Subject: Drive for our new lift and conveyor series

We build goods lifts and belt conveyors and sell them through dealers, who also install and service them. We need a servomotor with gear reducer, 2,000 sets a year. It turns one shaft that carries a belt pulley at each end.

The motor is rated 3 kW, and the output turns at 200 rpm. At standstill we need 171 Nm continuously, and 440 Nm for short accelerations. With the power off, the drive must hold 171 Nm. The reduction must be exactly 10:1, with no more than 8 arcmin of backlash. Each belt pulls down with 2.5 kN at the middle of its shaft end.

The shaft ends are 35 k6 x 58 with 10 mm keys and M12 centre threads, their middles 282 mm apart. The set hangs from our frame by four M12 bolts: a pair on each side, 120 mm apart and 175 mm above the output axis, on faces 210 mm apart. It has 680 mm along the frame, 380 mm across it and 320 mm of height, cable plug not counted. It may weigh 70 kg, and must hang from a shackle with a 12 mm pin.

Our guard slides in from the motor end along the left-hand side. It needs a fixed stop there, about 120 mm from the output axis.

Dealers must be able to change the motor on site without draining oil, and to fit any motor with an FF165 flange (spigot 130, four M10 clearance holes on a 165 circle) and a 32 x 58 shaft.

The halls are dusty, get hosed down and reach 40 °C, so we ask for IP65. The servo drive sits in a cabinet on 400 V. One cable should carry all power and signals, and leave forwards or to either side.

# The design

**What the belts ask of the motor**

With 95% efficiency assumed for the gears, 171 Nm at the output needs 171 / (10 × 0.95) = 18 Nm at the motor, and 440 Nm needs 46 Nm. I set the motor at 18 Nm continuous and 51 Nm peak, so the output can reach about 485 Nm and the gears must bear that. At 2,000 rpm, 3 kW is 14.3 Nm, or 136 Nm at the output. The worst case for the shaft is all the torque leaving through one end while its belt pulls 2.5 kN.

**Fitting the drive between two pulleys**

1. *The motor lies at right angles to the output.* In line with the shaft, a 236 mm motor beside a 210 mm frame takes 446 mm of the 380 allowed.

2. *Helical and spiral bevel stages, not a worm.* A 10:1 worm at about 88% gives 18 × 10 × 0.88 = 158 Nm, short of 171. A single 12:120 bevel pair, with the same face width and tooth stress as the pair below, needs module 3.2 × √(48 / 120) = 2.0 and a wheel some 240 mm across, against 154. That lowers the housing's underside by 43 mm, and with these plates the drive would stand 285 + 43 = 328 mm high, against 320.

3. *18:45, then 12:48.* That is exactly 10:1. At peak, losses ignored, the helical teeth carry 4.3 kN on 24 mm at module 1.25, and the bevel teeth 7.7 kN on 22 mm at a mean normal module of 2.5. Both come to about 140 MPa nominal (force / (width × module)), which calls for case-hardened 16MnCr5. Root and flank strength have yet to be worked out.

**A motor that comes off dry**

4. *A coupling in an adapter.* A pinion on the motor shaft would save length, but changing the motor would open the oil room. Here the pinion sits in an adapter shaft with its own bearings and seal, which stay behind. A keyed clamp hub on the motor shaft drives it through an elastomer star. Two plugged holes give a key access to the clamp screw.

5. *6209 bearings for the overhung pinion.* At rated torque the front one carries about 2.7 kN in the worse direction of turning: (35.1 / 2.7)³ × 10⁶ / 120,000 turns an hour gives 18,000 h. The better direction gives about 21,000 h.

**Torque and heat in a sealed motor**

6. *A 90 × 60 mm rotor.* 18 Nm asks for 18 / (2 × 0.00038 m³) = 24 kPa of shear in the air gap. Twelve tooth coils face ten poles, for short end windings and 60 small cogging steps a turn.

7. *No fan.* Each wire carries 4.2 A at standstill, or 6.6 A/mm², and the copper loses an estimated 140 W hot (in the worst rotor position the wires of one phase carry 5.9 A each and take two thirds of it); the released brake adds 24 V × 0.8 A = 19 W. Over 0.16 m² of housing at 15 W/m²K the surface rises about 66 K. In a 40 °C hall that makes 106 °C, which burns at a touch. A guard around the motor would block the one that slides in on the left, so the frame must carry perforated panels outside its path, and the heating test must be run with them on. The frame is the buyer's, so the panels and their places have yet to be agreed. The stack is shrunk into an aluminium shell so that heat reaches the surface.

8. *Brake on the motor shaft.* 19 Nm there holds 190 Nm at the output; a brake on the output would need ten times the torque. It sits beside the locating rear bearing, so heat hardly moves its air gap. The encoder is behind that bearing, under its own cover. For a lift, which is tested with 1.25 times its load, 190 Nm is too little: holding that takes 171 × 1.25 / 10 = 21.4 Nm, and the brake must also stop it from full speed. So it must give more than 21.4 Nm when hot and slipping, and may make the motor longer. EN 81-20 also asks lift brakes for two sets of parts, pressed by springs or weights, where this is a single magnet brake. The right brake has yet to be chosen: the lead duct leaves it 103 mm across at most, so more torque takes either length or another way for the phase leads.

**Setting the gears without fitting by hand**

9. *Shims at both bevel gears.* The bevel pinion runs in a flanged sleeve, and a shim under the flange sets its depth. Shims behind the two sliding output cups set backlash and preload. The teeth have 0.08 mm of play at 76.8 mm radius, plus 0.06 mm at 29.9 mm divided by four: 5.3 arcmin at the output.

10. *Output shaft of 42CrMo4.* The keyseat leaves about a 30 mm round. 485 Nm gives 91 MPa of shear, and 2.5 kN at 25 mm gives 24 MPa of bending: 160 MPa combined, against a yield of about 650 MPa when quenched and tempered.

**Hanging it in the frame**

11. *Two 20 mm aluminium plates.* The hanger bolts lie 61 mm above the housing's back, and cast arms would make a much larger casting. Belts, weight and peak torque put under 4 kN on each bolt, or about 16 MPa on its hole. The left plate carries the guard's stop. The steel eye for the shackle spans both upper adapter bolts: under one alone it would stand 58 mm to one side. The set's 590 N bend it with 590 × 117 / 4 = 17 Nm, or about 19 MPa; hanging at a tilt adds about 22 MPa, against 355 for S355.

**Making 2,000 a year**

- Gear housing, output cover, adapter body and flange: grey iron, sand-cast with draft, then machined at joints and bores.
- Front shield, rear housing, encoder ring and rear cover: A356 in gravity dies.
- Stator shell: 6063 extrusion, sawn and bored. Shrinking in the stack widens it, so its two end registers are bored afterwards.
- Stator and rotor sheets: stamped from varnish-coated strip and baked into packs.
- Coil formers and lead duct: moulded PBT. Slot liners: die-cut and folded. The board that joins the coils: etched FR4.
- Shafts, sleeve, spacers and clamp hub: turned. The bevel wheel starts as a forging.
- Helical gears are hobbed and the bevel pair is milled; after hardening, a gear specialist grinds the first and laps the second.
- Plates and stop: milled. Lifting eye, balance plates, sleeve shim and torque support: laser-cut.

**Bought parts and the one cable**

- Bearings, seals, brake, 22-bit encoder, coupling star, magnets, DIN 988 shims and fasteners are bought.
- One M23 connector swivels through 330° and carries phases, earth, brake and encoder. The phase leads pass the brake in a moulded duct, and all inner plugs go in from the open rear.

**Assembly and service**

1. Shrink the stack into the shell, pin it, bore the registers, then insulate, wind and impregnate.
2. Screw the brake into the rear housing, fit the rotor, and gauge the brake's gap from the open front.
3. Stand the stator on the front shield, lower the rear end into it, and fit the tie screws.
4. Fit connector, leads, encoder and rear cover.
5. Fit the bevel pinion in its sleeve, then output shaft and cover; check backlash and tooth contact.
6. Turn the adapter into mesh, bolt it on with the eye, slide in the motor, and add the plates.

To change a motor, secure the load first, since the brake leaves with the motor. Then isolate the drive, let the motor cool, unplug it, undo four M10 screws and draw it back with its hub, which moves to the new motor together with its 22 mm key. The new motor needs as strong a brake.

**Check against the brief**

- 3 kW, 200 rpm: met by calculation.
- 171 Nm: not shown, as 18 × 10 × 0.95 leaves no margin on an assumed efficiency; measure the losses, and lengthen the stack if they are higher. Winding, encoder and oil temperatures at 40 °C are to be worked out and tested.
- 440 Nm peak: 485 Nm by calculation; to be tested, since it asks for 67 kPa in the air gap.
- Holding 171 Nm: 190 Nm as rated, to be checked hot; not met for a lift, whose load test takes more than 214 Nm.
- Ratio: met, exactly 10:1.
- Backlash of 8 arcmin: 5.3 in the teeth; keys and bearings add to it, so to be tested.
- Belt pull: static strength met in the shaft, at 160 MPa against 650; keyseat fatigue and bearing life to be worked out and tested.
- Size: met, 610 × 340 × 285 mm, which leaves 70 mm for a longer brake and stack.
- Mass: estimated at 60 kg against 70; to be weighed.
- Shaft ends (35 k6 × 58, 282 mm apart), hangers (120 mm apart, 175 mm up, faces at 210 mm) and guard stop (at 121.5 mm): met.
- FF165 motor: met with the hub's own 22 mm key; a full-length one would hit the star.
- Motor change without draining: met.
- Shackle: met by calculation, to be tested with the shackle. The 12 mm pin has a 14 mm hole, 17 mm above the housing's top; with the pin slack that leaves 16 mm, and ears 24 mm across need 12. The centre of gravity lies an estimated 20 mm nearer the gears than the eye and 100 mm below it, so the gear end hangs about 11° low unless a second sling steadies it.
- Single cable and its directions: met.
- IP65: not shown. Both joints of the adapter flange and its two plugs still need seals, and the output seals a dust lip; then to be tested.

Weak spots:

- The stator shell is only 1.8 mm thick where the flange screws' scoops pass over the stack. Shrinking stretches it by 0.2 / 145, or up to 95 MPa on average; the peak there must still be worked out against 170 MPa for 6063-T6.
- The holes for the upper two threads in the housing's neck end less than 2 mm from its outside.
- A 26 mm post stands free in the oil room and needs a chill and its own riser to cast soundly.
- With all 485 Nm leaving through one end, its key is pressed at 485,000 / 17.5 / (3 × 40) = 231 MPa, so the pulleys need hubs of C45 (yield about 300 MPa), which the buyer has yet to agree.
- Bearing life is calculated only for the adapter, and remains to be tested throughout.

The model below still has the 19 Nm brake and lacks the seals named under IP65, and nothing yet keeps hands off the motor. I won't release it until all three are put right.

design.py (build123d, millimetres) builds the pieces and their assembly, and ends with product, the parts list, where each made piece names the folder of its shop programs. Its other words: bodies: what moves as one, the first standing still; joins: how the copies of a body hold; joints: a tree, each at 0 in the pose drawn; holds_by: the pair that keeps a setting, or hand, or load; couples: gears, screws, belts and cables; cables: drawn only; order: each copy with the way it comes from, and how far; show: about six seconds of the product at work; stands: false if it is held, hung or bolted down; mounted: what a wall, door or bench holds; part_of: the larger machine; yearly: how many are made in a year; spec: the ratings, loads, sizes and flows of such a product; drives: what moves each axis; tools: tool points with their payload. Part 1 of 4:

FILE: design.py
import functools
import math

from build123d import *


# ---------------------------------------------------------------- fits and standards
K6 = 0.01  # the seats of ball bearings, and shaft ends, stand this much over size
J6, H7 = 0.01, 0.03  # the motor flange's spigot is this much under size, and the adapter's socket this much over
CONE_FIT = 0.02  # m6: the seats of tapered roller bearings stand this much over size
RING_FIT = 0.03  # P7: the bores of pressed cups and pins are this much under size
SHRINK = 0.04  # interference of shrunk and pressed seats in steel
STATOR_SHRINK = 0.2  # the aluminium shell outgrows the stack by 0.13 at 100 C, and must still grip it
TRACK_UNDER = 0.05  # h11: the track of a lip seal is this much under size, so that bearings pass it freely
PILOT, LID_PLAY = 0.04, 0.1  # play of a centring spigot: turned to turned, turned to milled
LEAD = 0.5  # lead-in chamfer
EDGE_BREAK = 0.4  # on the cut edges that a hand meets
SEAL_SLOPE = 20  # ISO 3601-2: the lead-in of a bore that slides over an O-ring
PITCH = {3: 0.5, 4: 0.7, 5: 0.8, 6: 1.0, 8: 1.25, 10: 1.5, 12: 1.75}
CORE_DRILL = {3: 2.5, 4: 3.3, 5: 4.2, 6: 5.0, 8: 6.8, 10: 8.5, 12: 10.2}
CLEAR = {3: 3.4, 4: 4.5, 5: 5.5, 6: 6.6, 8: 9.0, 10: 11.0, 12: 13.5}
SOCKET_HEAD = {3: (5.5, 2.5), 4: (7, 3), 5: (8.5, 4), 6: (10, 5), 8: (13, 6), 10: (16, 8), 12: (18, 10)}  # ISO 4762: head, key
DIE_STOCK, SAND_STOCK = 1.3, 2.5  # machining stock on die and sand castings
DIE_DRAFT, SAND_DRAFT = 1.0, 1.5  # hidden inside corners of castings that are drawn sharp get R 2 in the tooling

# ---------------------------------------------------------------- motor, outside (x from the flange face)
FRAME = 155
FLANGE_T, FLANGE_CORNER, FLANGE_EDGE = 12, 14, 1
BOLT_CIRCLE = 165  # IEC 60072 flange FF165
SPIGOT_D, SPIGOT_H = 130, 3.5  # IEC 60072, j6
LOBE, LOBE_EDGE = 96, 4.5  # the four flat lobes and their chamfers
SHIELD_L, SHIELD_ROUND = 35, 146
SHELL_L, SHELL_ROUND = 77, 153
SCOOP_AT, SCOOP_R, SCOOP_L = 74.3, 10, 19  # lets the flange screws go in straight
REAR_L, REAR_ROUND = 102, 150
REAR_LUG, REAR_TOP_LOBE, REAR_SIDE_LOBE, REAR_END_LOBE = 9, 94, 68, 102
REAR_WIDENS = (82, 86)
SCALLOP = ((62, 42), (64.5, 34))  # room for the tie screws' key
PAD_FROM, PAD_W, PAD_H = 59, 74, 0.8
RING_L, COVER_RIM, COVER_L = 11, 6, 11
CROWN_ROUND, CROWN_TOP, CROWN_SIDE, CROWN_SLOPE = 143, (68, 146), (148, 58), 35
TIE_AT, COVER_SCREW_AT = (70.5, 40), (46.5, 68)
TIE_HOLE = 7  # ISO 273 coarse for M6, as the shell's holes stay as extruded
EYE_THREAD_AT, EYE_SEAT = (31, 21), (20, 1)  # for a DIN 580 M8 eye bolt on top of the front shield, and its flat seat: across, depth
X_SHELL = SHIELD_L
X_REAR = X_SHELL + SHELL_L
X_RING = X_REAR + REAR_L
X_COVER = X_RING + RING_L
RATING_LABEL, RATING_LABEL_AT = (40, 29), (30, -4)
WARNING_SIDE, WARNING_AT, FILM = 18, (162, -7), 0.2

# ---------------------------------------------------------------- motor, inside
SEAM_L, SEAM_CORD, SEAM_GROOVE, SEAM_MOUTH = 5, 1.5, (1.6, 2.2, 1.2), 1.5  # spigot; O-ring; its groove: from the face, width, depth; the lead-in's length
PRY_NOTCH, PRY_AT, PRY_TURNS = (10, 1.5), 71.5, (45, 225)  # in the joint faces of encoder ring and rear cover: width, depth
RING_SCREWS, RING_SCREW_SEAT = [(30, 71), (-30, -71)], (6.2, 7.5)  # keep the encoder aligned while the cover is off
STATOR_D, STATOR_SHOULDER_D, END_SEAM_D = 145, 142, 136
FRONT_SEAM_D, REAR_SEAM_D = 143, 146  # the shell's registers are bored last, true to the stack's bore, since shrinking the stack in widens the shell
SHEET, SHEETS = 0.5, 120
STACK = SHEET * SHEETS
X_STACK = X_REAR - SEAM_L - 0.5 - STACK  # between the shell's shoulder and the rear housing's spigot
TEETH, POLES = 12, 10  # 60 cogging periods a turn
ROTOR_D, AIR_GAP, BANDAGE = 90, 0.8, 0.3
STATOR_BORE = ROTOR_D + 2 * AIR_GAP
TOOTH_W, TOOTH_SHOULDER, YOKE_AT, SLOT_MOUTH = 12.5, 48.3, 63.5, 3.5
LINER_T, LINER_R, LINER_OVER = 0.25, 0.3, 3.5  # slot liner: thickness, folds, creepage beyond each end of the stack
FORMER_WALL, FORMER_PLAY, FORMER_CAP, FORMER_EDGE, FORMER_FLANGE = 1.6, 0.1, 5.5, 2, 15.5
FORMER_BLEND = FORMER_WALL / 2  # in the former's inside corners
TURNS, WIRE, NEEDLE_GAP = 100, 0.9, 1.3  # two gaps pass the winding needle
COIL_END_AT, COIL_END_D = (60.5, 10), 1.0
STATOR_PIN, STATOR_NOTCH = (4, 8), (4.2, 3.3)  # clocks the stack, so that the lead duct meets its window; it carries no torque
BOARD_D, BOARD_BORE, BOARD_T = 131, 93, 1.6
LEAD_PITCH, LEAD_PAD_AT, LEAD_HOLE, COIL_HOLE = 6.2, 56, 2.0, 1.2
X_BOARD = X_STACK + STACK + FORMER_FLANGE
X_LEADS = X_BOARD + BOARD_T
ROTOR_FLATS, ROTOR_SEAT, ROTOR_HOLES, NIB_H = 78, 42, (31, 7), 1
MAGNET_W, MAGNET_CROWN, MAGNET_ROWS, MAGNET_PLAY = 23, 30, 2, 0.05  # crowned against cogging, and in two rows against eddy currents
MAGNET_END_PLAY = 0.1  # a glue gap at each end of a magnet, so that both rows go in between the balance plates of a short pack
ROTOR_TURN = 180 / POLES  # the key lies between two poles
BALANCE_D, BALANCE_T = 86, 3
ROTOR_RING_PLAY = SHEET  # the circlip only backs up the shrink fit, and still finds its groove behind a long pack
SHAFT_END_D, SHAFT_END_L = 32, 58
FRONT_BEARING, X_FRONT_BEARING = (35, 72, 17), 15  # 6207; it floats against the wave spring
REAR_BEARING, X_REAR_BEARING = (25, 52, 15), 172  # 6205; it locates the shaft, between brake and encoder
MOTOR_SEAL, X_MOTOR_SEAL, WAVE_SPRING = (35, 47, 7), 1.5, (61, 71.8, 2.5)
REAR_WALL, REAR_HUB_END = (57, 63), 81  # bearing wall and hub in the rear housing
WINDOW, WINDOW_AT, WINDOW_DRAFT = (28, 11), 57, 8  # for the phase socket
DUCT_END, DUCT_WALL, DUCT_DRAFT, X_DUCT_END = (27, 10), 1.2, 0.6, 164  # takes the phase leads past the brake
DUCT_FLANGE, DUCT_FOOT, DUCT_PEG, DUCT_PEG_AT = (37, 13, 1.4), (3.6, 2), 2, (16, 54.5)
PHASE_SOCKET_L, PHASE_SOCKET_TAIL, PHASE_NOSE, PLUG_GRIP = 13, 6, (22, 7, 8), 8
BRAKE_D, BRAKE_L, BRAKE_BORE, BRAKE_SEAT, BRAKE_SCREW_R, BRAKE_GAP = 100, 30, 48, 30, 40, 0.3
BRAKE_SOCKET, BRAKE_SOCKET_TURN, BRAKE_NOSE = (10, 9), 67.5, (7, 4, 6)
X_BRAKE_HUB, X_BRAKE_BACK = 130, X_REAR + REAR_WALL[0]
EARTH_AT, EARTH_BOSS, LUG_T = (-54, 8), 10, 0.8
ENCODER_D, ENCODER_SEAT, ENCODER_STUB, X_ENCODER = 58, 10, 15, 195
RING_FLOOR = SEAM_L + 0.5
X_SUPPORT = X_RING + RING_FLOOR
SUPPORT_T, SUPPORT_INNER_R, SUPPORT_OUTER_R, SUPPORT_BORE = 0.5, 24, 41, 20
SUPPORT_LEG, SUPPORT_SLOT, SUPPORT_SPANS, SUPPORT_PAD_R, SUPPORT_LIFT = 1, 5.5, (60, 40), 4, 1  # legs: width, the slot behind them, spans, pads, and the bosses under these

# ---------------------------------------------------------------- connector (M23, 28 mm flange)
X_CONNECTOR = 199
SOCKET_BASE, SOCKET_BASE_H, SOCKET_HOLES, LEAD_BORE = 28, 7, 22.6, 18
ELBOW_D, ELBOW_H, ELBOW_L, ELBOW_TURN = 27, 27, 23, 15
ELBOW_SWING, ELBOW_THREAD = 165, (23, 1, 10)  # to each side of straight ahead; M23 x 1 and its length
PLUG_NUT, PLUG_SLEEVE, PLUG_GLAND, CABLE_D = (27, 29), (28, 27), (26, 22), 14  # across, length

# ---------------------------------------------------------------- adapter
ADAPTER_FLANGE_T, ADAPTER_BOSS_T = 22, 30
ADAPTER_SOCKET, ADAPTER_PILOT_D = 5, 84
ACCESS_OFF, ACCESS_X, ACCESS_SEAT, ACCESS_HEAD = 23, -14.5, 76.5, (20, 2.5)
ACCESS_THREAD, ACCESS_TAPPED, ACCESS_DEPTH = (16, 1.5, 8), 11, 52.5  # M16 x 1.5 and its length
ADAPTER_L, WAIST_D, RIB_W, RIB_R, RIB_SCREW_R = 88, 106, 23, 63, 53
NECK_W, NECK_R, NECK_FLANGE_T, BELLY_R = 144, 14, 11, 56
NECK_SPIGOT_D, NECK_SPIGOT_H = 110, 4
X_ADAPTER = -ADAPTER_BOSS_T
X_NECK = X_ADAPTER - ADAPTER_L
EYE_T, EYE_HOLE, EYE_HOLE_AT, EYE_ROUND = 4, 14, 90, 8  # the hole's height is from the motor's axis, and keeps the shackle's ears off the housing
EYE_EDGE = [(20, 67), (46, 46), (71, 46), (71, 66), (17, 107)]  # half the eye's outline; it arches over the adapter's upper rib
COUPLING_D, JAWS, JAW_BORE, JAW_ANGLE, JAW_GAP, STAR_T = 65, 4, 41, 26, 1.5, 13
HUB_L, X_HUB, CLAMP_SLIT, CLAMP_SEAT, CLAMP_SEAT_W = 27, -32, 2, 9, 14
HUB_COLLAR_D, JAW_LEAD = 42, (1.5, 30)  # the collar stops on the motor shaft's shoulder; lead-in of the jaws: width, angle
JAW_L = STAR_T + JAW_GAP
X_DRIVEN_HUB = X_HUB - STAR_T - 2 * JAW_GAP
ADAPTER_BEARING, ADAPTER_SEAL = (45, 85, 19), (45, 85, 8)
ADAPTER_RINGS_AT, ADAPTER_REAR_AT, ADAPTER_SEAL_AT = 7, 44, -4  # retaining rings, rear bearing and seal, from the reducer's face
INNER_SHIM, OUTER_SHIM = (45.1, 55, 1.2), (65, 84.9, 1)  # DIN 988, behind the retaining rings; picked by thickness, so that the helical thrust can't shift the shaft
ADAPTER_INNER_AT, ADAPTER_OUTER_AT = [(ADAPTER_RINGS_AT + shim[2], ADAPTER_REAR_AT) for shim in (INNER_SHIM, OUTER_SHIM)]  # the two bearings' inner and outer rings
SHANK_D, SHANK_L, SHANK_FIT = 20, 36, 0.03

# ---------------------------------------------------------------- reducer (from the output axis)
PRESSURE_ANGLE = 20
# After hardening, the helical flanks are ground and the bevel pair is lapped, on machines that this shop lacks; all teeth are cut to their finished size, and the grinder gives the helical pinion its crown
HELICAL_M, HELIX, PINION_Z, WHEEL_Z = 1.25, 20, 18, 45
HELICAL_CROWN = 0.015  # each flank of the overhung pinion falls away this much at both ends, so that it bears in the middle as its shaft tilts
PINION_W, WHEEL_W, WHEEL_SEAT, WHEEL_RECESS = 26, 24, 24, (40, 4)  # the lock nut sits in the recess
BEVEL_M, BEVEL_PINION_Z, BEVEL_WHEEL_Z, BEVEL_W, BEVEL_SPIRAL = 3.2, 12, 48, 22, 25
BEVEL_ADDENDA, BEVEL_DEPTH, BEVEL_SHIFT, BEVEL_ROOT_R = (1.1, 0.5), 1.8, 0.35, (0.38, 0.55)  # in modules, pinion first
BEVEL_CROWN = 0.02  # each flank of the pinion falls away this much at toe and heel
HELICAL_BACKLASH, BEVEL_BACKLASH = 0.03, 0.04  # taken off each gear: 5.3 arcmin at the output
DROP = HELICAL_M * (PINION_Z + WHEEL_Z) / 2 / math.cos(math.radians(HELIX))
BEVEL_CONE = BEVEL_M * math.hypot(BEVEL_PINION_Z, BEVEL_WHEEL_Z) / 2
BEVEL_MEAN = BEVEL_CONE - BEVEL_W / 2
BEVEL_ANGLE = math.degrees(math.atan2(BEVEL_PINION_Z, BEVEL_WHEEL_Z))
RATIO = WHEEL_Z / PINION_Z * BEVEL_WHEEL_Z / BEVEL_PINION_Z
X_OUTPUT, OUTPUT_H = -279, 90
AXIS_H = OUTPUT_H + DROP
NECK_FACE = X_NECK - X_OUTPUT
NECK_BLOCK, NECK_BOTTOM = 24, -73
BACK_TOP = DROP + NECK_W / 2
BODY_W, BACK_W, BACK_FROM, BACK_SLOPE, SHOULDER_H, CASE_WALL = 126, 60, 10, 40, 84, 7
DRUM_R, DRUM_NEAR, DRUM_FAR, SIDE = 89, 63, 64, 85
FOOT_AT, FOOT_R = (60, 74), 15
LID_SCREW_AT, LID_LUG_R, LID_PILOT_D, LID_PILOT_L = (80, 42), 12, 160, 10
LID_CORD, LID_GROOVE, LID_MOUTH = 2.5, (3.5, 3.4, 2.0), 2.5
LID_JACKS = [(70.5, 57.5), (-70.5, -57.5)]  # M8, to push the cover off
POCKET_AT, POCKET, POCKET_DEPTH = 106, (46, 42), 11
FILL_AT, BREATHER_AT, PLUG_THREAD = (113, 6), (34, -14), (12, 1.5)
DRAIN_AT, FILL_PLUG_L = (0, DRUM_R - 1, -12), 9
BEVEL_BEARING, BEVEL_BEARINGS_AT = (30, 55, 17, 13), (79, 127)  # 32006; the cones' back faces
SLEEVE_D, SLEEVE_FLANGE_D, SLEEVE_SEAT, SLEEVE_SCREW_R = 68, 90, 118, 39.5
SLEEVE_FLANGE_T, SLEEVE_SHIM_T = 7, 1  # the shim under the flange is picked by thickness to set the bevel pinion's depth
SLEEVE_FLOOR = SLEEVE_SEAT - SLEEVE_SHIM_T
WHEEL_AT, NUT, NUT_SMALL_FACE = 129, (20, 1, 32, 6), 26  # DIN 981 KM4
OUTPUT_BEARING, OUTPUT_BEARING_AT, OUTPUT_SEAL = (40, 68, 19, 14.5), 47, (40, 62, 8)  # 32008
OUTPUT_END_D, OUTPUT_END_L = 35, 58  # DIN 748 shaft end, k6, with its shoulder outside the cheek plate
OUTPUT_END, OUTPUT_COLLAR, BEVEL_SEAT = 170, 50, 45
SHIM = (55.1, 67.9, 1)  # DIN 988, behind the sliding cups; picked by thickness to set backlash and preload
SMALL_SHIM = (25.1, 35, 1)  # DIN 988, between the brake's hub and the rear bearing; picked to set the air gap
HUB_FACE = SIDE - 1
MOTOR_KEY, ROTOR_KEY, BRAKE_KEY, WHEEL_KEY = (10, 8, 22, 5), (8, 7, 56, 4), (8, 7, 22, 4), (8, 7, 18, 4)  # DIN 6885 A: width, height, length, depth in the shaft
BEVEL_KEY, OUTPUT_KEY = (14, 9, 40, 5.5), (10, 8, 50, 5)  # DIN 6885 A
MOTOR_KEY_AT, BRAKE_KEY_AT, WHEEL_KEY_AT, BEVEL_KEY_AT, OUTPUT_KEY_AT = X_HUB + HUB_L / 2, X_BRAKE_HUB + 14, WHEEL_AT + 7.5, 23, 141
SHAFT_RINGS = {42: (39.5, 1.75, 6.5), 45: (42.5, 1.75, 6.7)}  # DIN 471: groove, thickness, lugs
BORE_RINGS = {85: (88.5, 3, 8.6)}  # DIN 472
RING_PLAY = 0.1

# ---------------------------------------------------------------- cheek plates (from the output axis)
PLATE_T, PLATE_FRONT, PLATE_LEDGE, PLATE_CLIP, PLATE_HALF = 20, 174, 149, 102, 95
PLATE_TOP, PLATE_MOUNT_AT = 195, (60, 175)
PLATE_BORE, PLATE_NOTCH_R = 44, 7  # the bore passes over the output key
PLATE_CORNER_R = 1
BLOCK, BLOCK_AT = (13, 22, 9), 115

MOTOR_STALL, MOTOR_PEAK, MOTOR_WATTS, MOTOR_RPM, EFFICIENCY = 18, 51, 3000, 2000, 0.95
MOTOR_RATED = MOTOR_WATTS / (MOTOR_RPM * math.pi / 30)

UP = (Align.CENTER, Align.CENTER, Align.MIN)
DOWN = (Align.CENTER, Align.CENTER, Align.MAX)


# ================================================================ sketch and feature helpers
def tan(degrees):
    return math.tan(math.radians(degrees))


def polar(r, degrees):
    return r * math.cos(math.radians(degrees)), r * math.sin(math.radians(degrees))


def around(r, count, start=0):
    return [polar(r, start + 360 * k / count) for k in range(count)]


def corners(at):
    return [(at[0], at[1]), (-at[0], at[1]), (-at[0], -at[1]), (at[0], -at[1])]


def stepped(*steps, inside=False, lead=LEAD):
    """The (radius, z) line of steps (diameter, from, to), with a lead-in on every edge that stands out."""
    way, line = -1 if inside else 1, []
    for k, (d, start, end) in enumerate(steps):
        for z, into, other in ((start, 1, k - 1), (end, -1, k + 1)):
            rise = way * (d - steps[other][0]) / 2 if 0 <= other < len(steps) else math.inf
            c = min(lead, 0.6 * rise)
            line += [(d / 2 - way * c, z), (d / 2, z + into * c)][::into] if c > 0 else [(d / 2, z)]
    return line


def link_outline(r0, r1, reach):
    """Two circles, at the origin and at reach along X, with their common tangents."""
    spread = math.degrees(math.asin((r1 - r0) / reach))
    (x0, y0), (x1, y1) = polar(r0, 90 + spread), polar(r1, 90 + spread)
    with BuildSketch() as outline:
        with BuildLine():
            ThreePointArc((x0, y0), (-r0, 0), (x0, -y0))
            Line((x0, -y0), (reach + x1, -y1))
            ThreePointArc((reach + x1, -y1), (reach + r1, 0), (reach + x1, y1))
            Line((reach + x1, y1), (x0, y0))
        make_face()
    return outline.sketch


def half_section(points, blend=0):
    """A closed (radius, z) outline to revolve about Z; blend rounds its corners."""
    with BuildSketch(Plane.XZ) as section:
        Polygon(*points, align=None)
        if blend:
            fillet([v for v in section.vertices() if v.X > 0], blend)
    return section.sketch


def turned(outer, inner=None):
    return half_section(outer + (inner or [(0, outer[0][1]), (0, outer[-1][1])])[::-1])


def turn_off(line, air):
    """Takes off what lies between a turned line and the level z = air."""
    revolve(half_section([*line, (line[-1][0], air), (line[0][0], air)]), Axis.Z, mode=Mode.SUBTRACT)


def groove(r0, r1, z0, z1):
    revolve(half_section([(r0, z0), (r1, z0), (r1, z1), (r0, z1)]), Axis.Z, mode=Mode.SUBTRACT)


def drilled(d, depth):
    Cylinder(d / 2, depth, align=DOWN, mode=Mode.SUBTRACT)


def drill_depth(d, depth):
    return depth + 2.5 * PITCH[d]


def tapped(d, depth):
    drilled(d, depth)
    drilled(CORE_DRILL[d], drill_depth(d, depth))


def level(z, way=1):
    """The plane at z whose normal points along +Z or -Z."""
    return Plane((0, 0, z), x_dir=(1, 0, 0), z_dir=(0, 0, way))


def faces_at(part, axis, *places):
    """The flat faces that lie square to an axis at these places."""
    return [face for at in places for face in part.faces().filter_by(axis).filter_by_position(axis, at - 0.01, at + 0.01)]


def break_edges(faces):
    chamfer([edge for face in faces for edge in face.outer_wire().edges()], EDGE_BREAK)


def keyseat(key, shaft_d, at):
    """A DIN 6885 seat on the +X side of a shaft along Z."""
    width, height, length, depth = key
    with BuildSketch(Plane((shaft_d / 2 - depth, 0, at), x_dir=(0, 0, 1), z_dir=(1, 0, 0))) as seat:
        SlotOverall(length, width)
    extrude(seat.sketch, height, mode=Mode.SUBTRACT)


def keyway_top(key, bore):
    return bore / 2 + key[1] - key[3] + 0.3


def keyway(key, bore, z0, z1):
    with Locations((0, 0, z0)):
        Box(keyway_top(key, bore), key[0], z1 - z0, align=(Align.MIN, Align.CENTER, Align.MIN), mode=Mode.SUBTRACT)


def shaft_ring_groove(d, z, way):
    """(r0, r1, z0, z1) of a DIN 471 groove whose loaded flank lies at z."""
    root, t, _ = SHAFT_RINGS[d]
    return root / 2, d / 2 + 0.5, *sorted((z, z + way * (t + RING_PLAY)))


def bore_ring_groove(d, z, way):
    root, t, _ = BORE_RINGS[d]
    return d / 2 - 0.5, root / 2, *sorted((z, z + way * (t + RING_PLAY)))


def seam_groove(d, z, way, size=SEAM_GROOVE):
    start, width, depth = size
    return d / 2 - depth, d / 2 + 0.5, *sorted((z + way * start, z + way * (start + width)))


def spigot_line(d, z, way, length, inner, outer, play=PILOT):
    """The turned line over a spigot's end and side to the joint face at z."""
    r, tip = (d - play) / 2, z + way * length
    return [(inner, tip), (r - LEAD, tip), (r, tip - way * LEAD), (r, z), (outer, z)]


def bore_line(z, way, *steps):
    """The turned line into a mouth at z, down steps (diameter, to z); the last is only where the floor ends."""
    line = []
    for (d, floor), (next_d, _) in zip(steps, steps[1:]):
        c = min(LEAD, 0.3 * (line[-1][0] * 2 - d)) if line else LEAD
        line += [(d / 2 + c, z), (d / 2, z - way * c), (d / 2, floor)]
        z = floor
    return line + [(steps[-1][0] / 2, z)]


def seal_mouth(d, z, way, length=SEAM_MOUTH):
    """The turned line into a bore at z that an O-ring enters."""
    return [(d / 2 + length * tan(SEAL_SLOPE), z), (d / 2, z - way * length)]


# ================================================================ motor housing: X across, Y up, Z along the shaft
FLANGE_HOLES = around(BOLT_CIRCLE / 2, 4, 45)
FLANGE_REACH, LOBE_REACH = 106, 98  # radii that clear a flange and a lobed section


def lobed(z, round_d, top, side, scalloped=False):
    """The motor's section: a round with a flat lobe on each side."""
    with BuildSketch(Plane.XY.offset(z)) as outline:
        Circle(round_d / 2)
        Rectangle(top, FRAME)
        Rectangle(FRAME, side)
        chamfer([v for v in outline.vertices() if max(abs(v.X), abs(v.Y)) > FRAME / 2 - 0.1], LOBE_EDGE)
        if scalloped:
            (x0, y0), (x1, y1) = SCALLOP
            for sx, sy in corners((1, 1)):
                points = [(2 * x0 - x1, 2 * y0 - y1), (x1, y1), (FRAME / 2, y1), (FRAME / 2, 2 * y0 - y1)]
                Polygon(*[(sx * x, sy * y) for x, y in points][:: sx * sy], align=None, mode=Mode.SUBTRACT)
    return outline.sketch


def rear_section(z, top=REAR_END_LOBE):
    return lobed(z, REAR_ROUND, top, REAR_SIDE_LOBE, scalloped=True)


def square_flange(z):
    with BuildSketch(Plane.XY.offset(z)) as outline:
        Rectangle(FRAME, FRAME)
        chamfer(outline.vertices(), FLANGE_CORNER)
    return outline.sketch


def cast_spigot(d, z, way, length):
    """The cone of metal from which a spigot is turned."""
    r, tip = d / 2 + DIE_STOCK, z + way * (length + DIE_STOCK)
    revolve(half_section([(0, z), (r, z), (r - 0.2, tip), (0, tip)]), Axis.Z)


def pry_notches():
    with BuildSketch() as notches:
        for turn in PRY_TURNS:
            with PolarLocations(PRY_AT, 1, turn):
                SlotOverall(2 * PRY_NOTCH[0], PRY_NOTCH[0], align=(Align.MIN, Align.CENTER))
    extrude(notches.sketch, PRY_NOTCH[1], mode=Mode.SUBTRACT)


def radial_ribs(count, start, r0, r1, z, height, width):
    with BuildSketch(Plane.XY.offset(z)) as ribs:
        with PolarLocations((r0 + r1) / 2, count, start):
            Rectangle(r1 - r0, width)
    extrude(ribs.sketch, height, taper=2)


SHIELD_HUB_END, SHIELD_LAND = 34, X_FRONT_BEARING - WAVE_SPRING[2]
SHIELD_FRONT_ROOM = [(0, -DIE_STOCK), (29, -DIE_STOCK), (31, 4), (57, 4), (60, -8), (0, -8)]
SHIELD_REAR_ROOM = [(0, SHIELD_LAND + DIE_STOCK), (34, SHIELD_LAND + DIE_STOCK), (34.8, SHIELD_HUB_END + 5), (0, SHIELD_HUB_END + 5)]
SHIELD_WELL = [(42, 9), (67.5, 9), (68.6, 46), (40.7, 46)]  # 3 mm of air round the end windings
SHIELD_FRONT = spigot_line(SPIGOT_D, 0, -1, SPIGOT_H, 57, FLANGE_REACH, J6)
SHIELD_SEAL_BORE = [(32, 0)] + bore_line(0, -1, (MOTOR_SEAL[1], X_MOTOR_SEAL + MOTOR_SEAL[2]), (44, SHIELD_LAND + 1), (0, 0))
SHIELD_BACK = spigot_line(FRONT_SEAM_D, SHIELD_L, 1, SEAM_L, 66, LOBE_REACH)
SHIELD_BEARING_BORE = [(43, SHIELD_HUB_END)] + bore_line(SHIELD_HUB_END, 1, (FRONT_BEARING[1], SHIELD_LAND), (0, 0))
SHIELD_SEAM_GROOVE = seam_groove(FRONT_SEAM_D, SHIELD_L, 1)
TIE_THREAD, EYE_THREAD = 16, 15
EYE_BOSS_AT, EYE_BOSS_R, EYE_BOSS_END = (EYE_THREAD_AT[0], 64), 10, 28  # in the well, round the blind end of the eye bolt's thread


@functools.cache
def front_shield_casting():
    with BuildPart() as casting:
        extrude(square_flange(-DIE_STOCK), FLANGE_T + DIE_STOCK, taper=DIE_DRAFT)
        extrude(lobed(-DIE_STOCK, SHIELD_ROUND + 1, LOBE + 1, LOBE + 1), SHIELD_L + 2 * DIE_STOCK, taper=DIE_DRAFT)
        cast_spigot(SPIGOT_D, -DIE_STOCK, -1, SPIGOT_H - DIE_STOCK)
        cast_spigot(FRONT_SEAM_D, SHIELD_L + DIE_STOCK, 1, SEAM_L - DIE_STOCK)
        revolve(half_section(SHIELD_FRONT_ROOM, 1.5), Axis.Z, mode=Mode.SUBTRACT)
        revolve(half_section(SHIELD_WELL, 2), Axis.Z, mode=Mode.SUBTRACT)
        with Locations((0, 0, SHIELD_HUB_END + DIE_STOCK)):
            Cylinder(50, 20, align=UP, mode=Mode.SUBTRACT)
        radial_ribs(8, 22.5, 39, 69, 7, 17, 4)
        with BuildSketch(level(SHIELD_WELL[0][1] - 2)):
            with Locations(EYE_BOSS_AT):
                Circle(EYE_BOSS_R)
        extrude(amount=EYE_BOSS_END - SHIELD_WELL[0][1] + 2, taper=2)
        revolve(half_section(SHIELD_REAR_ROOM, 1.5), Axis.Z, mode=Mode.SUBTRACT)
    return casting.part


def flange_face():
    """The flange's outline inside its bevelled edge, carried on a little in front of the face."""
    with BuildSketch(level(-LEAD)) as face:
        add(square_flange(0))
        offset(amount=-FLANGE_EDGE - LEAD, kind=Kind.INTERSECTION)
    return face.sketch


def make_front_shield():
    with BuildPart() as shield:
        add(front_shield_casting())
        turn_off(SHIELD_FRONT, -10)
        turn_off(SHIELD_SEAL_BORE, -10)
        turn_off(SHIELD_BACK, 50)
        turn_off(SHIELD_BEARING_BORE, 50)
        groove(*SHIELD_SEAM_GROOVE)
        with BuildPart(mode=Mode.PRIVATE) as edge:
            with Locations(level(-LEAD)):
                Box(2 * FRAME, 2 * FRAME, FLANGE_EDGE + 2 * LEAD, align=UP)
            extrude(flange_face(), FLANGE_EDGE + 2 * LEAD, taper=-45, mode=Mode.SUBTRACT)
        add(edge.part, mode=Mode.SUBTRACT)
        with Locations(level(FLANGE_T)), Locations(*FLANGE_HOLES):
            drilled(CLEAR[10], FLANGE_T)
        with Locations(level(SHIELD_L)), Locations(*corners(TIE_AT)):
            tapped(6, TIE_THREAD)
        with Locations(Plane((EYE_THREAD_AT[0], FRAME / 2, EYE_THREAD_AT[1]), z_dir=(0, 1, 0))):
            tapped(8, EYE_THREAD)
            drilled(*EYE_SEAT)
    return shield.part


SHELL_SHOULDER = X_STACK - X_SHELL
SHELL_FRONT_REGISTER = [*seal_mouth(FRONT_SEAM_D, 0, -1), (FRONT_SEAM_D / 2, SEAM_L)]
SHELL_SEAT = [(STATOR_SHOULDER_D / 2, SEAM_L + LEAD), (STATOR_SHOULDER_D / 2, SHELL_SHOULDER), (STATOR_D / 2, SHELL_SHOULDER), (STATOR_D / 2, SHELL_L - SEAM_L - LEAD)]
SHELL_REAR_REGISTER = [*seal_mouth(REAR_SEAM_D, SHELL_L, 1), (REAR_SEAM_D / 2, SHELL_L - SEAM_L)]
SHELL_BORE = SHELL_FRONT_REGISTER + SHELL_SEAT + SHELL_REAR_REGISTER[::-1]
SHELL_SCOOPS = around(SCOOP_AT + SCOOP_R, 4, 45)
SHELL_VOIDS, SHELL_VOID_D = corners((39.5, 70)), 8
STATOR_PIN_AT = (0, -FRAME / 2, X_STACK + STACK / 2 - X_SHELL)  # flush with the underside


def make_stator_shell():
    with BuildPart() as shell:
        extrude(lobed(0, SHELL_ROUND, LOBE, LOBE), SHELL_L)
        with Locations(*SHELL_SCOOPS):
            Cylinder(SCOOP_R, SCOOP_L, align=UP, mode=Mode.SUBTRACT)
            with Locations((0, 0, SCOOP_L)):
                Sphere(SCOOP_R, rotation=(0, 90, 0), mode=Mode.SUBTRACT)
        revolve(turned(SHELL_BORE), Axis.Z, mode=Mode.SUBTRACT)
        with Locations(level(SHELL_L)):
            with Locations(*corners(TIE_AT)):
                drilled(TIE_HOLE, SHELL_L)
            with Locations(*SHELL_VOIDS):
                drilled(SHELL_VOID_D, SHELL_L)
        with Locations(Plane(STATOR_PIN_AT, z_dir=(0, -1, 0))):
            drilled(STATOR_PIN[0] - RING_FIT, STATOR_PIN[1])
        break_edges(faces_at(shell, Axis.Z, 0, SHELL_L))
    return shell.part


REAR_SHOULDER = X_REAR_BEARING + REAR_BEARING[2] - X_REAR
REAR_FRONT_ROOM = [(0, -10), (68.6, -10), (67.2, REAR_WALL[0] + 1.5), (53, REAR_WALL[0] + 1.5), (51, REAR_WALL[0] - DIE_STOCK), (24.7, REAR_WALL[0] - DIE_STOCK),
                   (24, REAR_SHOULDER - DIE_STOCK), (0, REAR_SHOULDER - DIE_STOCK)]
REAR_BACK_ROOM = [(0, REAR_HUB_END), (30.5, REAR_HUB_END), (31.2, REAR_WALL[1]), (65.4, REAR_WALL[1]), (66.7, REAR_L + 5), (0, REAR_L + 5)]
REAR_THROUGH = 42
REAR_FRONT = spigot_line(REAR_SEAM_D, 0, -1, SEAM_L, 67, LOBE_REACH)
REAR_BEARING_BORE = [(53, REAR_WALL[0])] + bore_line(REAR_WALL[0], -1, (REAR_BEARING[1], REAR_SHOULDER), (REAR_THROUGH - 2, 0))
REAR_BACK = [(LOBE_REACH, REAR_L), *seal_mouth(END_SEAM_D, REAR_L, 1), (END_SEAM_D / 2, REAR_L - RING_FLOOR), (65, REAR_L - RING_FLOOR)]
REAR_SEAM_GROOVE = seam_groove(REAR_SEAM_D, 0, -1)
TIE_SEAT, TIE_SEAT_D = REAR_LUG - 0.5, 11
BRAKE_SCREWS, BRAKE_SOCKET_AT, BRAKE_SOCKET_HOLE = around(BRAKE_SCREW_R, 4), polar(BRAKE_SCREW_R, BRAKE_SOCKET_TURN), BRAKE_SOCKET[0] + 0.4
PAD_TOP, SOCKET_AT = FRAME / 2 + PAD_H, X_CONNECTOR - X_REAR
SOCKET_SCREWS = corners((SOCKET_HOLES / 2, SOCKET_HOLES / 2))
COVER_THREAD, SOCKET_THREAD = 10, 7


@functools.cache
def rear_housing_casting():
    end = REAR_L + DIE_STOCK
    with BuildPart() as casting:
        extrude(lobed(-DIE_STOCK, REAR_ROUND, REAR_TOP_LOBE, LOBE), REAR_LUG + 2)
        with Locations(level(REAR_LUG)), PolarLocations(math.hypot(*TIE_AT), 4, 45):
            Box(60, 90, 10, rotation=(0, 2 * DIE_DRAFT, 0), align=UP, mode=Mode.SUBTRACT)
        extrude(rear_section(0, REAR_TOP_LOBE), end)
        with BuildPart(mode=Mode.PRIVATE) as bosses:
            extrude(rear_section(REAR_WIDENS[0]), end - REAR_WIDENS[0])
            with BuildSketch(Plane.XZ):
                Polygon((-REAR_TOP_LOBE / 2, REAR_WIDENS[0]), (REAR_TOP_LOBE / 2, REAR_WIDENS[0]), (REAR_END_LOBE / 2, REAR_WIDENS[1]), (REAR_END_LOBE / 2, end),
                        (-REAR_END_LOBE / 2, end), (-REAR_END_LOBE / 2, REAR_WIDENS[1]), align=None)
            extrude(amount=FRAME, both=True, mode=Mode.INTERSECT)
        add(bosses.part)
        with Locations((0, FRAME / 2, PAD_FROM)):
            Box(PAD_W, PAD_H + DIE_STOCK, end - PAD_FROM, align=(Align.CENTER, Align.MIN, Align.MIN))
        cast_spigot(REAR_SEAM_D, -DIE_STOCK, -1, SEAM_L - DIE_STOCK)
        revolve(half_section(REAR_FRONT_ROOM, 1.5), Axis.Z, mode=Mode.SUBTRACT)
        revolve(half_section(REAR_BACK_ROOM, 2), Axis.Z, mode=Mode.SUBTRACT)
        radial_ribs(4, 45, 29, 68, REAR_WALL[1] - 1, 11, 4)
        with Locations((*EARTH_AT, REAR_WALL[1])):
            Cone(6, 5.4, EARTH_BOSS, align=UP)
        with BuildSketch(level(REAR_WALL[1], -1)):
            with Locations((0, -WINDOW_AT)):
                SlotOverall(*WINDOW)
        extrude(amount=REAR_WALL[1] - REAR_WALL[0] + 3, taper=-WINDOW_DRAFT, mode=Mode.SUBTRACT)
    return casting.part


def make_rear_housing():
    with BuildPart() as housing:
        add(rear_housing_casting())
        turn_off(REAR_FRONT, -10)
        turn_off(REAR_BEARING_BORE, REAR_WALL[0] - 2)
        Cylinder(REAR_THROUGH / 2, REAR_L, align=UP, mode=Mode.SUBTRACT)
        turn_off(REAR_BACK, REAR_L + 5)
        groove(*REAR_SEAM_GROOVE)
        with Locations((0, PAD_TOP, 0)):
            Box(FRAME, 5, REAR_L, align=(Align.CENTER, Align.MIN, Align.MIN), mode=Mode.SUBTRACT)
        with Locations(level(REAR_LUG + 3)), Locations(*corners(TIE_AT)):
            drilled(CLEAR[6], REAR_LUG + 3)
            drilled(TIE_SEAT_D, REAR_LUG + 3 - TIE_SEAT)
        with Locations(level(REAR_WALL[1])), Locations(*BRAKE_SCREWS):
            drilled(CLEAR[5], REAR_WALL[1] - REAR_WALL[0])
        with Locations((*BRAKE_SOCKET_AT, REAR_WALL[1])):
            drilled(BRAKE_SOCKET_HOLE, REAR_WALL[1] - REAR_WALL[0])
        with Locations(level(REAR_L)), Locations(*RING_SCREWS):
            tapped(3, COVER_THREAD)
        with Locations((*EARTH_AT, REAR_WALL[1] + EARTH_BOSS)):
            tapped(4, EARTH_BOSS)
        with Locations(level(REAR_L)), Locations(*corners(COVER_SCREW_AT)):
            tapped(4, COVER_THREAD)
        with Locations(Plane((0, PAD_TOP, SOCKET_AT), x_dir=(1, 0, 0), z_dir=(0, 1, 0))):
            drilled(LEAD_BORE, 14)
            with Locations(*SOCKET_SCREWS):
                tapped(3, SOCKET_THREAD)
        break_edges(faces_at(housing, Axis.Z, 0, REAR_L) + faces_at(housing, Axis.Y, PAD_TOP))
    return housing.part


END_FRONT = spigot_line(END_SEAM_D, 0, -1, SEAM_L, 62, LOBE_REACH)
END_SEAM_GROOVE = seam_groove(END_SEAM_D, 0, -1)
RING_WEB, RING_HOLE = 1.5, 66
RING_FRONT_ROOM = [(0, -10), (64, -10), (63.5, RING_WEB), (RING_HOLE / 2 + 0.4, RING_WEB), (RING_HOLE / 2, RING_L), (0, RING_L)]
RING_WEB_BACK = RING_FLOOR - SUPPORT_LIFT
RING_BACK_ROOM = [(0, RING_WEB_BACK), (66.3, RING_WEB_BACK), (66.7, RING_L + 5), (0, RING_L + 5)]
RING_BACK = [(LOBE_REACH, RING_L), *seal_mouth(END_SEAM_D, RING_L, 1), (END_SEAM_D / 2, RING_FLOOR), (RING_HOLE / 2 - 1, RING_FLOOR)]
SUPPORT_SCREWS, ENCODER_SCREWS = around(SUPPORT_OUTER_R, 2), around(SUPPORT_INNER_R, 2, 90)
RING_BOSS = 3


@functools.cache
def encoder_ring_casting():
    with BuildPart() as casting:
        extrude(rear_section(-DIE_STOCK), RING_L + 2 * DIE_STOCK, taper=DIE_DRAFT)
        cast_spigot(END_SEAM_D, -DIE_STOCK, -1, SEAM_L - DIE_STOCK)
        revolve(half_section(RING_FRONT_ROOM, 1.5), Axis.Z, mode=Mode.SUBTRACT)
        revolve(half_section(RING_BACK_ROOM, 1.5), Axis.Z, mode=Mode.SUBTRACT)
        with Locations(level(RING_WEB, -1)), Locations(*SUPPORT_SCREWS):
            Cone(4.5, 4.2, RING_BOSS, align=UP)
        with Locations(level(RING_WEB_BACK)), Locations(*SUPPORT_SCREWS):
            Cone(SUPPORT_PAD_R, SUPPORT_PAD_R - 0.3, SUPPORT_LIFT + DIE_STOCK, align=UP)
    return casting.part


def make_encoder_ring():
    with BuildPart() as ring:
        add(encoder_ring_casting())
        turn_off(END_FRONT, -10)
        turn_off(RING_BACK, RING_L + 5)
        groove(*END_SEAM_GROOVE)
        with Locations(level(RING_L)), Locations(*corners(COVER_SCREW_AT)):
            drilled(CLEAR[4], RING_L)
        with Locations(level(RING_L)), Locations(*RING_SCREWS):
            drilled(CLEAR[3], RING_L)
            drilled(RING_SCREW_SEAT[0], RING_L - RING_SCREW_SEAT[1])
        pry_notches()
        with Locations(level(RING_FLOOR)), Locations(*SUPPORT_SCREWS):
            drilled(3, RING_FLOOR - RING_WEB + RING_BOSS)
    return ring.part


COVER_ROOM = [(0, -10), (64, -10), (63.2, COVER_L - 3), (0, COVER_L - 3)]


@functools.cache
def rear_cover_casting():
    with BuildPart() as casting:
        extrude(rear_section(-DIE_STOCK), COVER_RIM + DIE_STOCK, taper=DIE_DRAFT)
        for z in (COVER_RIM, COVER_L):
            inset = 2 * (z - COVER_RIM) * tan(CROWN_SLOPE)
            with BuildSketch(Plane.XY.offset(z)) as crown:
                for size in (CROWN_TOP, CROWN_SIDE):
                    RectangleRounded(size[0] - inset, size[1] - inset, 7 - inset / 2)
                Circle((CROWN_ROUND - inset) / 2)
        loft(ruled=True)
        cast_spigot(END_SEAM_D, -DIE_STOCK, -1, SEAM_L - DIE_STOCK)
        revolve(half_section(COVER_ROOM, 2), Axis.Z, mode=Mode.SUBTRACT)
    return casting.part


def make_rear_cover():
    with BuildPart() as cover:
        add(rear_cover_casting())
        turn_off(END_FRONT, -10)
        groove(*END_SEAM_GROOVE)
        with Locations(level(COVER_RIM)), Locations(*corners(COVER_SCREW_AT)):
            drilled(CLEAR[4], COVER_RIM)
        pry_notches()
    return cover.part


# ================================================================ stator and rotor
def slot_outline():
    """Corners of the slot that follows the tooth on +X, from its mouth round to its mouth."""
    half = 180 / TEETH
    mouth = [complex(r, -SLOT_MOUTH / 2) * complex(*polar(1, half)) for r in (STATOR_BORE / 2 - 1.5, (TOOTH_SHOULDER - SLOT_MOUTH / 2 * math.sin(math.radians(half))) / math.cos(math.radians(half)))]
    side = mouth + [complex(TOOTH_SHOULDER, TOOTH_W / 2), complex(YOKE_AT, TOOTH_W / 2)]
    other = [p.conjugate() * complex(*polar(1, 2 * half)) for p in side[::-1]]
    return [(p.real, p.imag) for p in side + [complex(YOKE_AT, YOKE_AT * tan(half))] + other]


def make_stator_sheet():
    with BuildPart() as sheet:
        with BuildSketch():
            Circle((STATOR_D + STATOR_SHRINK) / 2)
            Circle(STATOR_BORE / 2, mode=Mode.SUBTRACT)
            with PolarLocations(0, TEETH):
                Polygon(*slot_outline(), align=None, mode=Mode.SUBTRACT)
            with Locations((0, -STATOR_D / 2)):
                Rectangle(STATOR_NOTCH[0], 2 * STATOR_NOTCH[1], mode=Mode.SUBTRACT)
        extrude(amount=SHEET)
    return sheet.part


COIL_IN, COIL_OUT, COIL_SIDE = TOOTH_SHOULDER + LINER_T + FORMER_PLAY, YOKE_AT - LINER_T - FORMER_PLAY, TOOTH_W / 2 + LINER_T + FORMER_PLAY
FORMER_IN, FORMER_OUT, FORMER_SIDE = TOOTH_SHOULDER - FORMER_PLAY, YOKE_AT + FORMER_PLAY, TOOTH_W / 2 - FORMER_PLAY


def coil_edge(x, gap=NEEDLE_GAP):
    """Half the coil's width at a distance x along the tooth."""
    return x * tan(180 / TEETH) - gap


def liner_line():
    """The liner's middle line in a slot that lies on +X: from one flap round the slot's wall to the other flap."""
    flap, low, high, side = NEEDLE_GAP - FORMER_PLAY - LINER_T / 2, TOOTH_SHOULDER + LINER_T / 2, YOKE_AT - LINER_T / 2, (TOOTH_W + LINER_T) / 2
    corners_on_tooth = [(COIL_OUT - 0.3, coil_edge(COIL_OUT - 0.3, flap)), (low, coil_edge(low, flap)), (low, side), (high, side), (high, coil_edge(high, 0))]
    half = [((p := complex(*corner) * complex(*polar(1, -180 / TEETH))).real, p.imag) for corner in corners_on_tooth]
    return half + [(x, -y) for x, y in half[-2::-1]]


def make_slot_liner():
    """It lines the whole slot, and its two flaps are folded back between the coils: they close the mouth and part the phases."""
    with BuildPart() as liner:
        with BuildSketch(level(-LINER_OVER)):
            with BuildLine():
                FilletPolyline(*liner_line(), radius=LINER_R + LINER_T / 2)
            trace(line_width=LINER_T)
        extrude(amount=STACK + 2 * LINER_OVER)
    return liner.part


def make_coil_former():
    """The cap on one end of a tooth, held between the ends of two liners: X runs out along the tooth, and z = 0 is the end face of the stack."""
    with BuildPart() as former:
        with BuildSketch():
            with Locations(((FORMER_IN + FORMER_OUT) / 2, 0)):
                Rectangle(FORMER_OUT - FORMER_IN + FORMER_WALL, 2 * FORMER_SIDE)
        extrude(amount=FORMER_CAP, taper=0.6)
        fillet(former.edges().group_by(Axis.Z)[-1].filter_by(Axis.X), FORMER_EDGE)
        with BuildSketch():
            with Locations((FORMER_IN - FORMER_WALL / 2, 0)):
                Rectangle(FORMER_WALL, 2 * coil_edge(FORMER_IN))
            with Locations((FORMER_OUT + FORMER_WALL / 2, 0)):
                Rectangle(FORMER_WALL, 2 * coil_edge(FORMER_OUT, 2 * NEEDLE_GAP))
        extrude(amount=FORMER_FLANGE, taper=0.6)
        cheeks = [former.faces().sort_by_distance((x, 0, FORMER_FLANGE / 2))[0] for x in (COIL_IN, COIL_OUT)]
        fillet([edge for cheek in cheeks for edge in cheek.edges() if abs(edge.center().Y) < COIL_SIDE and edge.center().Z < FORMER_CAP + FORMER_BLEND], FORMER_BLEND)
        with BuildSketch():
            with Locations(*[((FORMER_IN + FORMER_OUT) / 2, side * (FORMER_SIDE - FORMER_WALL / 2) / 2.2) for side in (1, -1)]):
                RectangleRounded(FORMER_OUT - FORMER_IN - 1, FORMER_SIDE - 1.6 * FORMER_WALL, 1)
        extrude(amount=FORMER_CAP - FORMER_WALL, taper=1, mode=Mode.SUBTRACT)
        fillet([edge for floor in faces_at(former, Axis.Z, FORMER_CAP - FORMER_WALL) for edge in floor.edges()], FORMER_BLEND)
    return former.part


def make_coil():
    """One tooth coil with its two wire ends; z = 0 is the middle of the stack."""
    with BuildPart() as coil:
        for at in (COIL_IN, COIL_OUT):
            build = coil_edge(at) - COIL_SIDE
            with BuildSketch(Plane.YZ.offset(at)):
                RectangleRounded(2 * coil_edge(at), STACK + 2 * (FORMER_CAP + build), build + FORMER_EDGE)
        loft(ruled=True)
        with BuildSketch(Plane.YZ):
            RectangleRounded(2 * COIL_SIDE, STACK + 2 * FORMER_CAP, FORMER_EDGE)
        extrude(amount=STATOR_D, mode=Mode.SUBTRACT)
        fillet([edge for end in faces_at(coil, Axis.X, COIL_IN, COIL_OUT) for edge in end.inner_wires()[0].edges()], WIRE / 2)
        with Locations(*[(COIL_END_AT[0], side * COIL_END_AT[1], STACK / 2) for side in (1, -1)]):
            Cylinder(COIL_END_D / 2, FORMER_FLANGE + BOARD_T + 1, align=UP)
    return coil.part


COIL_ENDS = [[((p := complex(COIL_END_AT[0], side * COIL_END_AT[1]) * complex(*polar(1, 360 * k / TEETH))).real, p.imag) for side in (-1, 1)] for k in range(TEETH)]
LEAD_PADS = [(side * LEAD_PITCH, LEAD_PAD_AT) for side in (1, 0, -1)]
DUCT_PEGS, DUCT_PEG_HOLE = corners(DUCT_PEG_AT)[:2], DUCT_PEG + 0.1


def make_winding_board():
    with BuildPart() as board:
        with BuildSketch():
            Circle(BOARD_D / 2)
            Circle(BOARD_BORE / 2, mode=Mode.SUBTRACT)
            for places, hole in ((sum(COIL_ENDS, []), COIL_HOLE), (LEAD_PADS, LEAD_HOLE), (DUCT_PEGS, DUCT_PEG_HOLE)):
                with Locations(*places):
                    Circle(hole / 2, mode=Mode.SUBTRACT)
        extrude(amount=BOARD_T)
    return board.part


DUCT_L = X_DUCT_END - X_LEADS
DUCT_FEET = corners((DUCT_PEG_AT[0], WINDOW_AT - DUCT_PEG_AT[1]))

def make_lead_duct():
    """It stands on the winding board, at z = 0, over the three phase pads, and carries their socket through the bearing wall."""
    (foot, lift), length = DUCT_FOOT, DUCT_L - DUCT_FOOT[1]
    root = [size + 2 * length * tan(DUCT_DRAFT) for size in DUCT_END]
    with BuildPart() as duct:
        with BuildSketch(level(lift)):
            RectangleRounded(*DUCT_FLANGE[:2], 2)
        extrude(amount=DUCT_FLANGE[2], taper=1)
        for inset, mode in ((0, Mode.ADD), (2 * DUCT_WALL, Mode.SUBTRACT)):
            with BuildSketch(level(lift)):
                SlotOverall(root[0] - inset, root[1] - inset)
            extrude(amount=length, taper=DUCT_DRAFT, mode=mode)
        with Locations(*DUCT_FEET):
            Cone(foot / 2 - 0.1, foot / 2, lift, align=UP)
        with Locations(*DUCT_FEET[2:]):
            Cone(DUCT_PEG / 2 - 0.1, DUCT_PEG / 2, BOARD_T, align=DOWN)
    return duct.part


def rotor_outline():
    """A flat for each pole, with a nib at each corner that locates the magnets."""
    flat, half = ROTOR_FLATS / 2, MAGNET_W / 2 + MAGNET_PLAY
    pole = [(flat + NIB_H, -half), (flat, -half), (flat, half), (flat + NIB_H, half)]
    return [((p := complex(*corner) * complex(*polar(1, 360 * k / POLES))).real, p.imag) for k in range(POLES) for corner in pole]


def make_rotor_sheet():
    with BuildPart() as sheet:
        with BuildSketch():
            Polygon(*rotor_outline(), align=None)
            Circle(ROTOR_SEAT / 2, mode=Mode.SUBTRACT)
            with PolarLocations(ROTOR_HOLES[0], POLES):
                Circle(ROTOR_HOLES[1] / 2, mode=Mode.SUBTRACT)
            with PolarLocations(0, 1, ROTOR_TURN):
                Rectangle(keyway_top(ROTOR_KEY, ROTOR_SEAT), ROTOR_KEY[0], align=(Align.MIN, Align.CENTER), mode=Mode.SUBTRACT)
        extrude(amount=SHEET)
    return sheet.part


CROWN_CENTRE, MAGNET_PITCH = ROTOR_D / 2 - BANDAGE - MAGNET_CROWN, STACK / MAGNET_ROWS
MAGNET_L = MAGNET_PITCH - 2 * MAGNET_END_PLAY


def make_magnet():
    with BuildPart() as magnet:
        with BuildSketch():
            with Locations((CROWN_CENTRE, 0)):
                Circle(MAGNET_CROWN)
            with Locations((ROTOR_FLATS / 2, 0)):
                Rectangle(ROTOR_D, MAGNET_W, align=(Align.MIN, Align.CENTER), mode=Mode.INTERSECT)
        extrude(amount=MAGNET_L)
    return magnet.part


def make_bandage():
    """It is drawn tight over the magnets' crowns."""
    with BuildPart() as bandage:
        for reach, mode in ((MAGNET_CROWN + BANDAGE, Mode.ADD), (MAGNET_CROWN, Mode.SUBTRACT)):
            with BuildSketch():
                RegularPolygon(CROWN_CENTRE, POLES)
                offset(amount=reach)
            extrude(amount=STACK, mode=mode)
    return bandage.part


def make_ring(bore, outside, width):
    """A plain ring: washer, shim."""
    with BuildPart() as ring:
        Cylinder(outside / 2, width, align=UP)
        Cylinder(bore / 2, width, align=UP, mode=Mode.SUBTRACT)
    return ring.part


def make_balance_plate():
    with BuildPart() as plate:
        Cylinder(BALANCE_D / 2, BALANCE_T, align=UP)
        Cylinder(ROTOR_SEAT / 2, BALANCE_T, align=UP, mode=Mode.SUBTRACT)
    return plate.part


X_COLLAR, X_ROTOR_SEAT, X_ROTOR_RING = X_FRONT_BEARING + FRONT_BEARING[2], X_STACK - BALANCE_T, X_STACK + STACK + BALANCE_T + ROTOR_RING_PLAY
X_BRAKE_SHIM, X_MOTOR_NUT = X_REAR_BEARING - SMALL_SHIM[2], X_REAR_BEARING + REAR_BEARING[2]  # the nut clamps bearing, shim and brake hub
MOTOR_SHAFT_STEPS = [(SHAFT_END_D + K6, -SHAFT_END_L, 0), (FRONT_BEARING[0] + K6, 0, X_COLLAR), (46, X_COLLAR, X_ROTOR_SEAT), (ROTOR_SEAT + SHRINK, X_ROTOR_SEAT, X_ROTOR_RING + 6),
                     (36, X_ROTOR_RING + 6, X_BRAKE_HUB), (BRAKE_SEAT + K6, X_BRAKE_HUB, X_BRAKE_SHIM - 1), (REAR_BEARING[0] + K6, X_BRAKE_SHIM - 1, X_MOTOR_NUT - 2),
                     (NUT[0], X_MOTOR_NUT - 2, X_ENCODER), (ENCODER_SEAT - 0.02, X_ENCODER, X_ENCODER + ENCODER_STUB)]
ROTOR_RING_GROOVE = shaft_ring_groove(ROTOR_SEAT, X_ROTOR_RING, 1)
CENTRE_THREAD, ENCODER_THREAD = 28, 13  # M12 in the shaft ends, M5 for the encoder


def make_motor_shaft():
    with BuildPart() as shaft:
        revolve(turned(stepped(*MOTOR_SHAFT_STEPS)), Axis.Z)
        groove(*ROTOR_RING_GROOVE)
        keyseat(MOTOR_KEY, SHAFT_END_D, MOTOR_KEY_AT)
        keyseat(ROTOR_KEY, ROTOR_SEAT, X_STACK + STACK / 2)
        keyseat(BRAKE_KEY, BRAKE_SEAT, BRAKE_KEY_AT)
        with Locations(level(-SHAFT_END_L, -1)):
            tapped(12, CENTRE_THREAD)
        with Locations(level(X_ENCODER + ENCODER_STUB)):
            tapped(5, ENCODER_THREAD)
    return shaft.part


def support_outline():
    """A plate with a slender leg along each edge and a screw pad in the middle of each leg. One pair of legs goes to the encoder and gives along Y,
    the other goes to the encoder ring and gives along X; torque only pulls and pushes them."""
    with BuildSketch() as outline:
        RectangleRounded(2 * SUPPORT_OUTER_R + SUPPORT_LEG, 2 * SUPPORT_INNER_R + SUPPORT_LEG, 2)
        for reach, span, turn in zip((SUPPORT_INNER_R, SUPPORT_OUTER_R), SUPPORT_SPANS, (90, 0)):
            with PolarLocations(reach - (SUPPORT_LEG + SUPPORT_SLOT) / 2, 2, turn):
                RectangleRounded(SUPPORT_SLOT, span, 1.5, mode=Mode.SUBTRACT)
        with Locations(*SUPPORT_SCREWS, *ENCODER_SCREWS):
            Circle(SUPPORT_PAD_R)
        fillet(outline.vertices().filter_by(lambda v: any(abs(math.dist((v.X, v.Y), at) - SUPPORT_PAD_R) < 0.01 and min(abs(v.X), abs(v.Y)) > 1 for at in SUPPORT_SCREWS + ENCODER_SCREWS)), 0.8)
    return outline.sketch


def make_torque_support():
    with BuildPart() as support:
        extrude(support_outline(), SUPPORT_T)
        with Locations(level(SUPPORT_T)):
            drilled(SUPPORT_BORE, SUPPORT_T)
            with Locations(*SUPPORT_SCREWS, *ENCODER_SCREWS):
                drilled(CLEAR[3], SUPPORT_T)
    return support.part


# ================================================================ adapter
ADAPTER_DISC_D = 130
RIB_SCREWS, RIB_SCREW_SEAT, RIB_THREAD = around(RIB_SCREW_R, 4), 16, 19
ADAPTER_FLANGE_FRONT = [(FLANGE_REACH, 0)] + bore_line(0, 1, (SPIGOT_D + H7, -ADAPTER_SOCKET), (ADAPTER_PILOT_D, -ADAPTER_BOSS_T - SAND_STOCK), (ADAPTER_PILOT_D - 8, 0))
ADAPTER_FLANGE_BACK = [(FLANGE_REACH, -ADAPTER_BOSS_T), (ADAPTER_PILOT_D / 2 + LEAD, -ADAPTER_BOSS_T), (ADAPTER_PILOT_D / 2 - 1, -ADAPTER_BOSS_T + LEAD + 1)]
ACCESS_TURNS = (0, 90)  # on top, and on the near side


def access_plane(turn):
    return Plane(Rot(0, 0, turn) * Plane((-ACCESS_OFF, ACCESS_SEAT, ACCESS_X), x_dir=(1, 0, 0), z_dir=(0, 1, 0)).location)
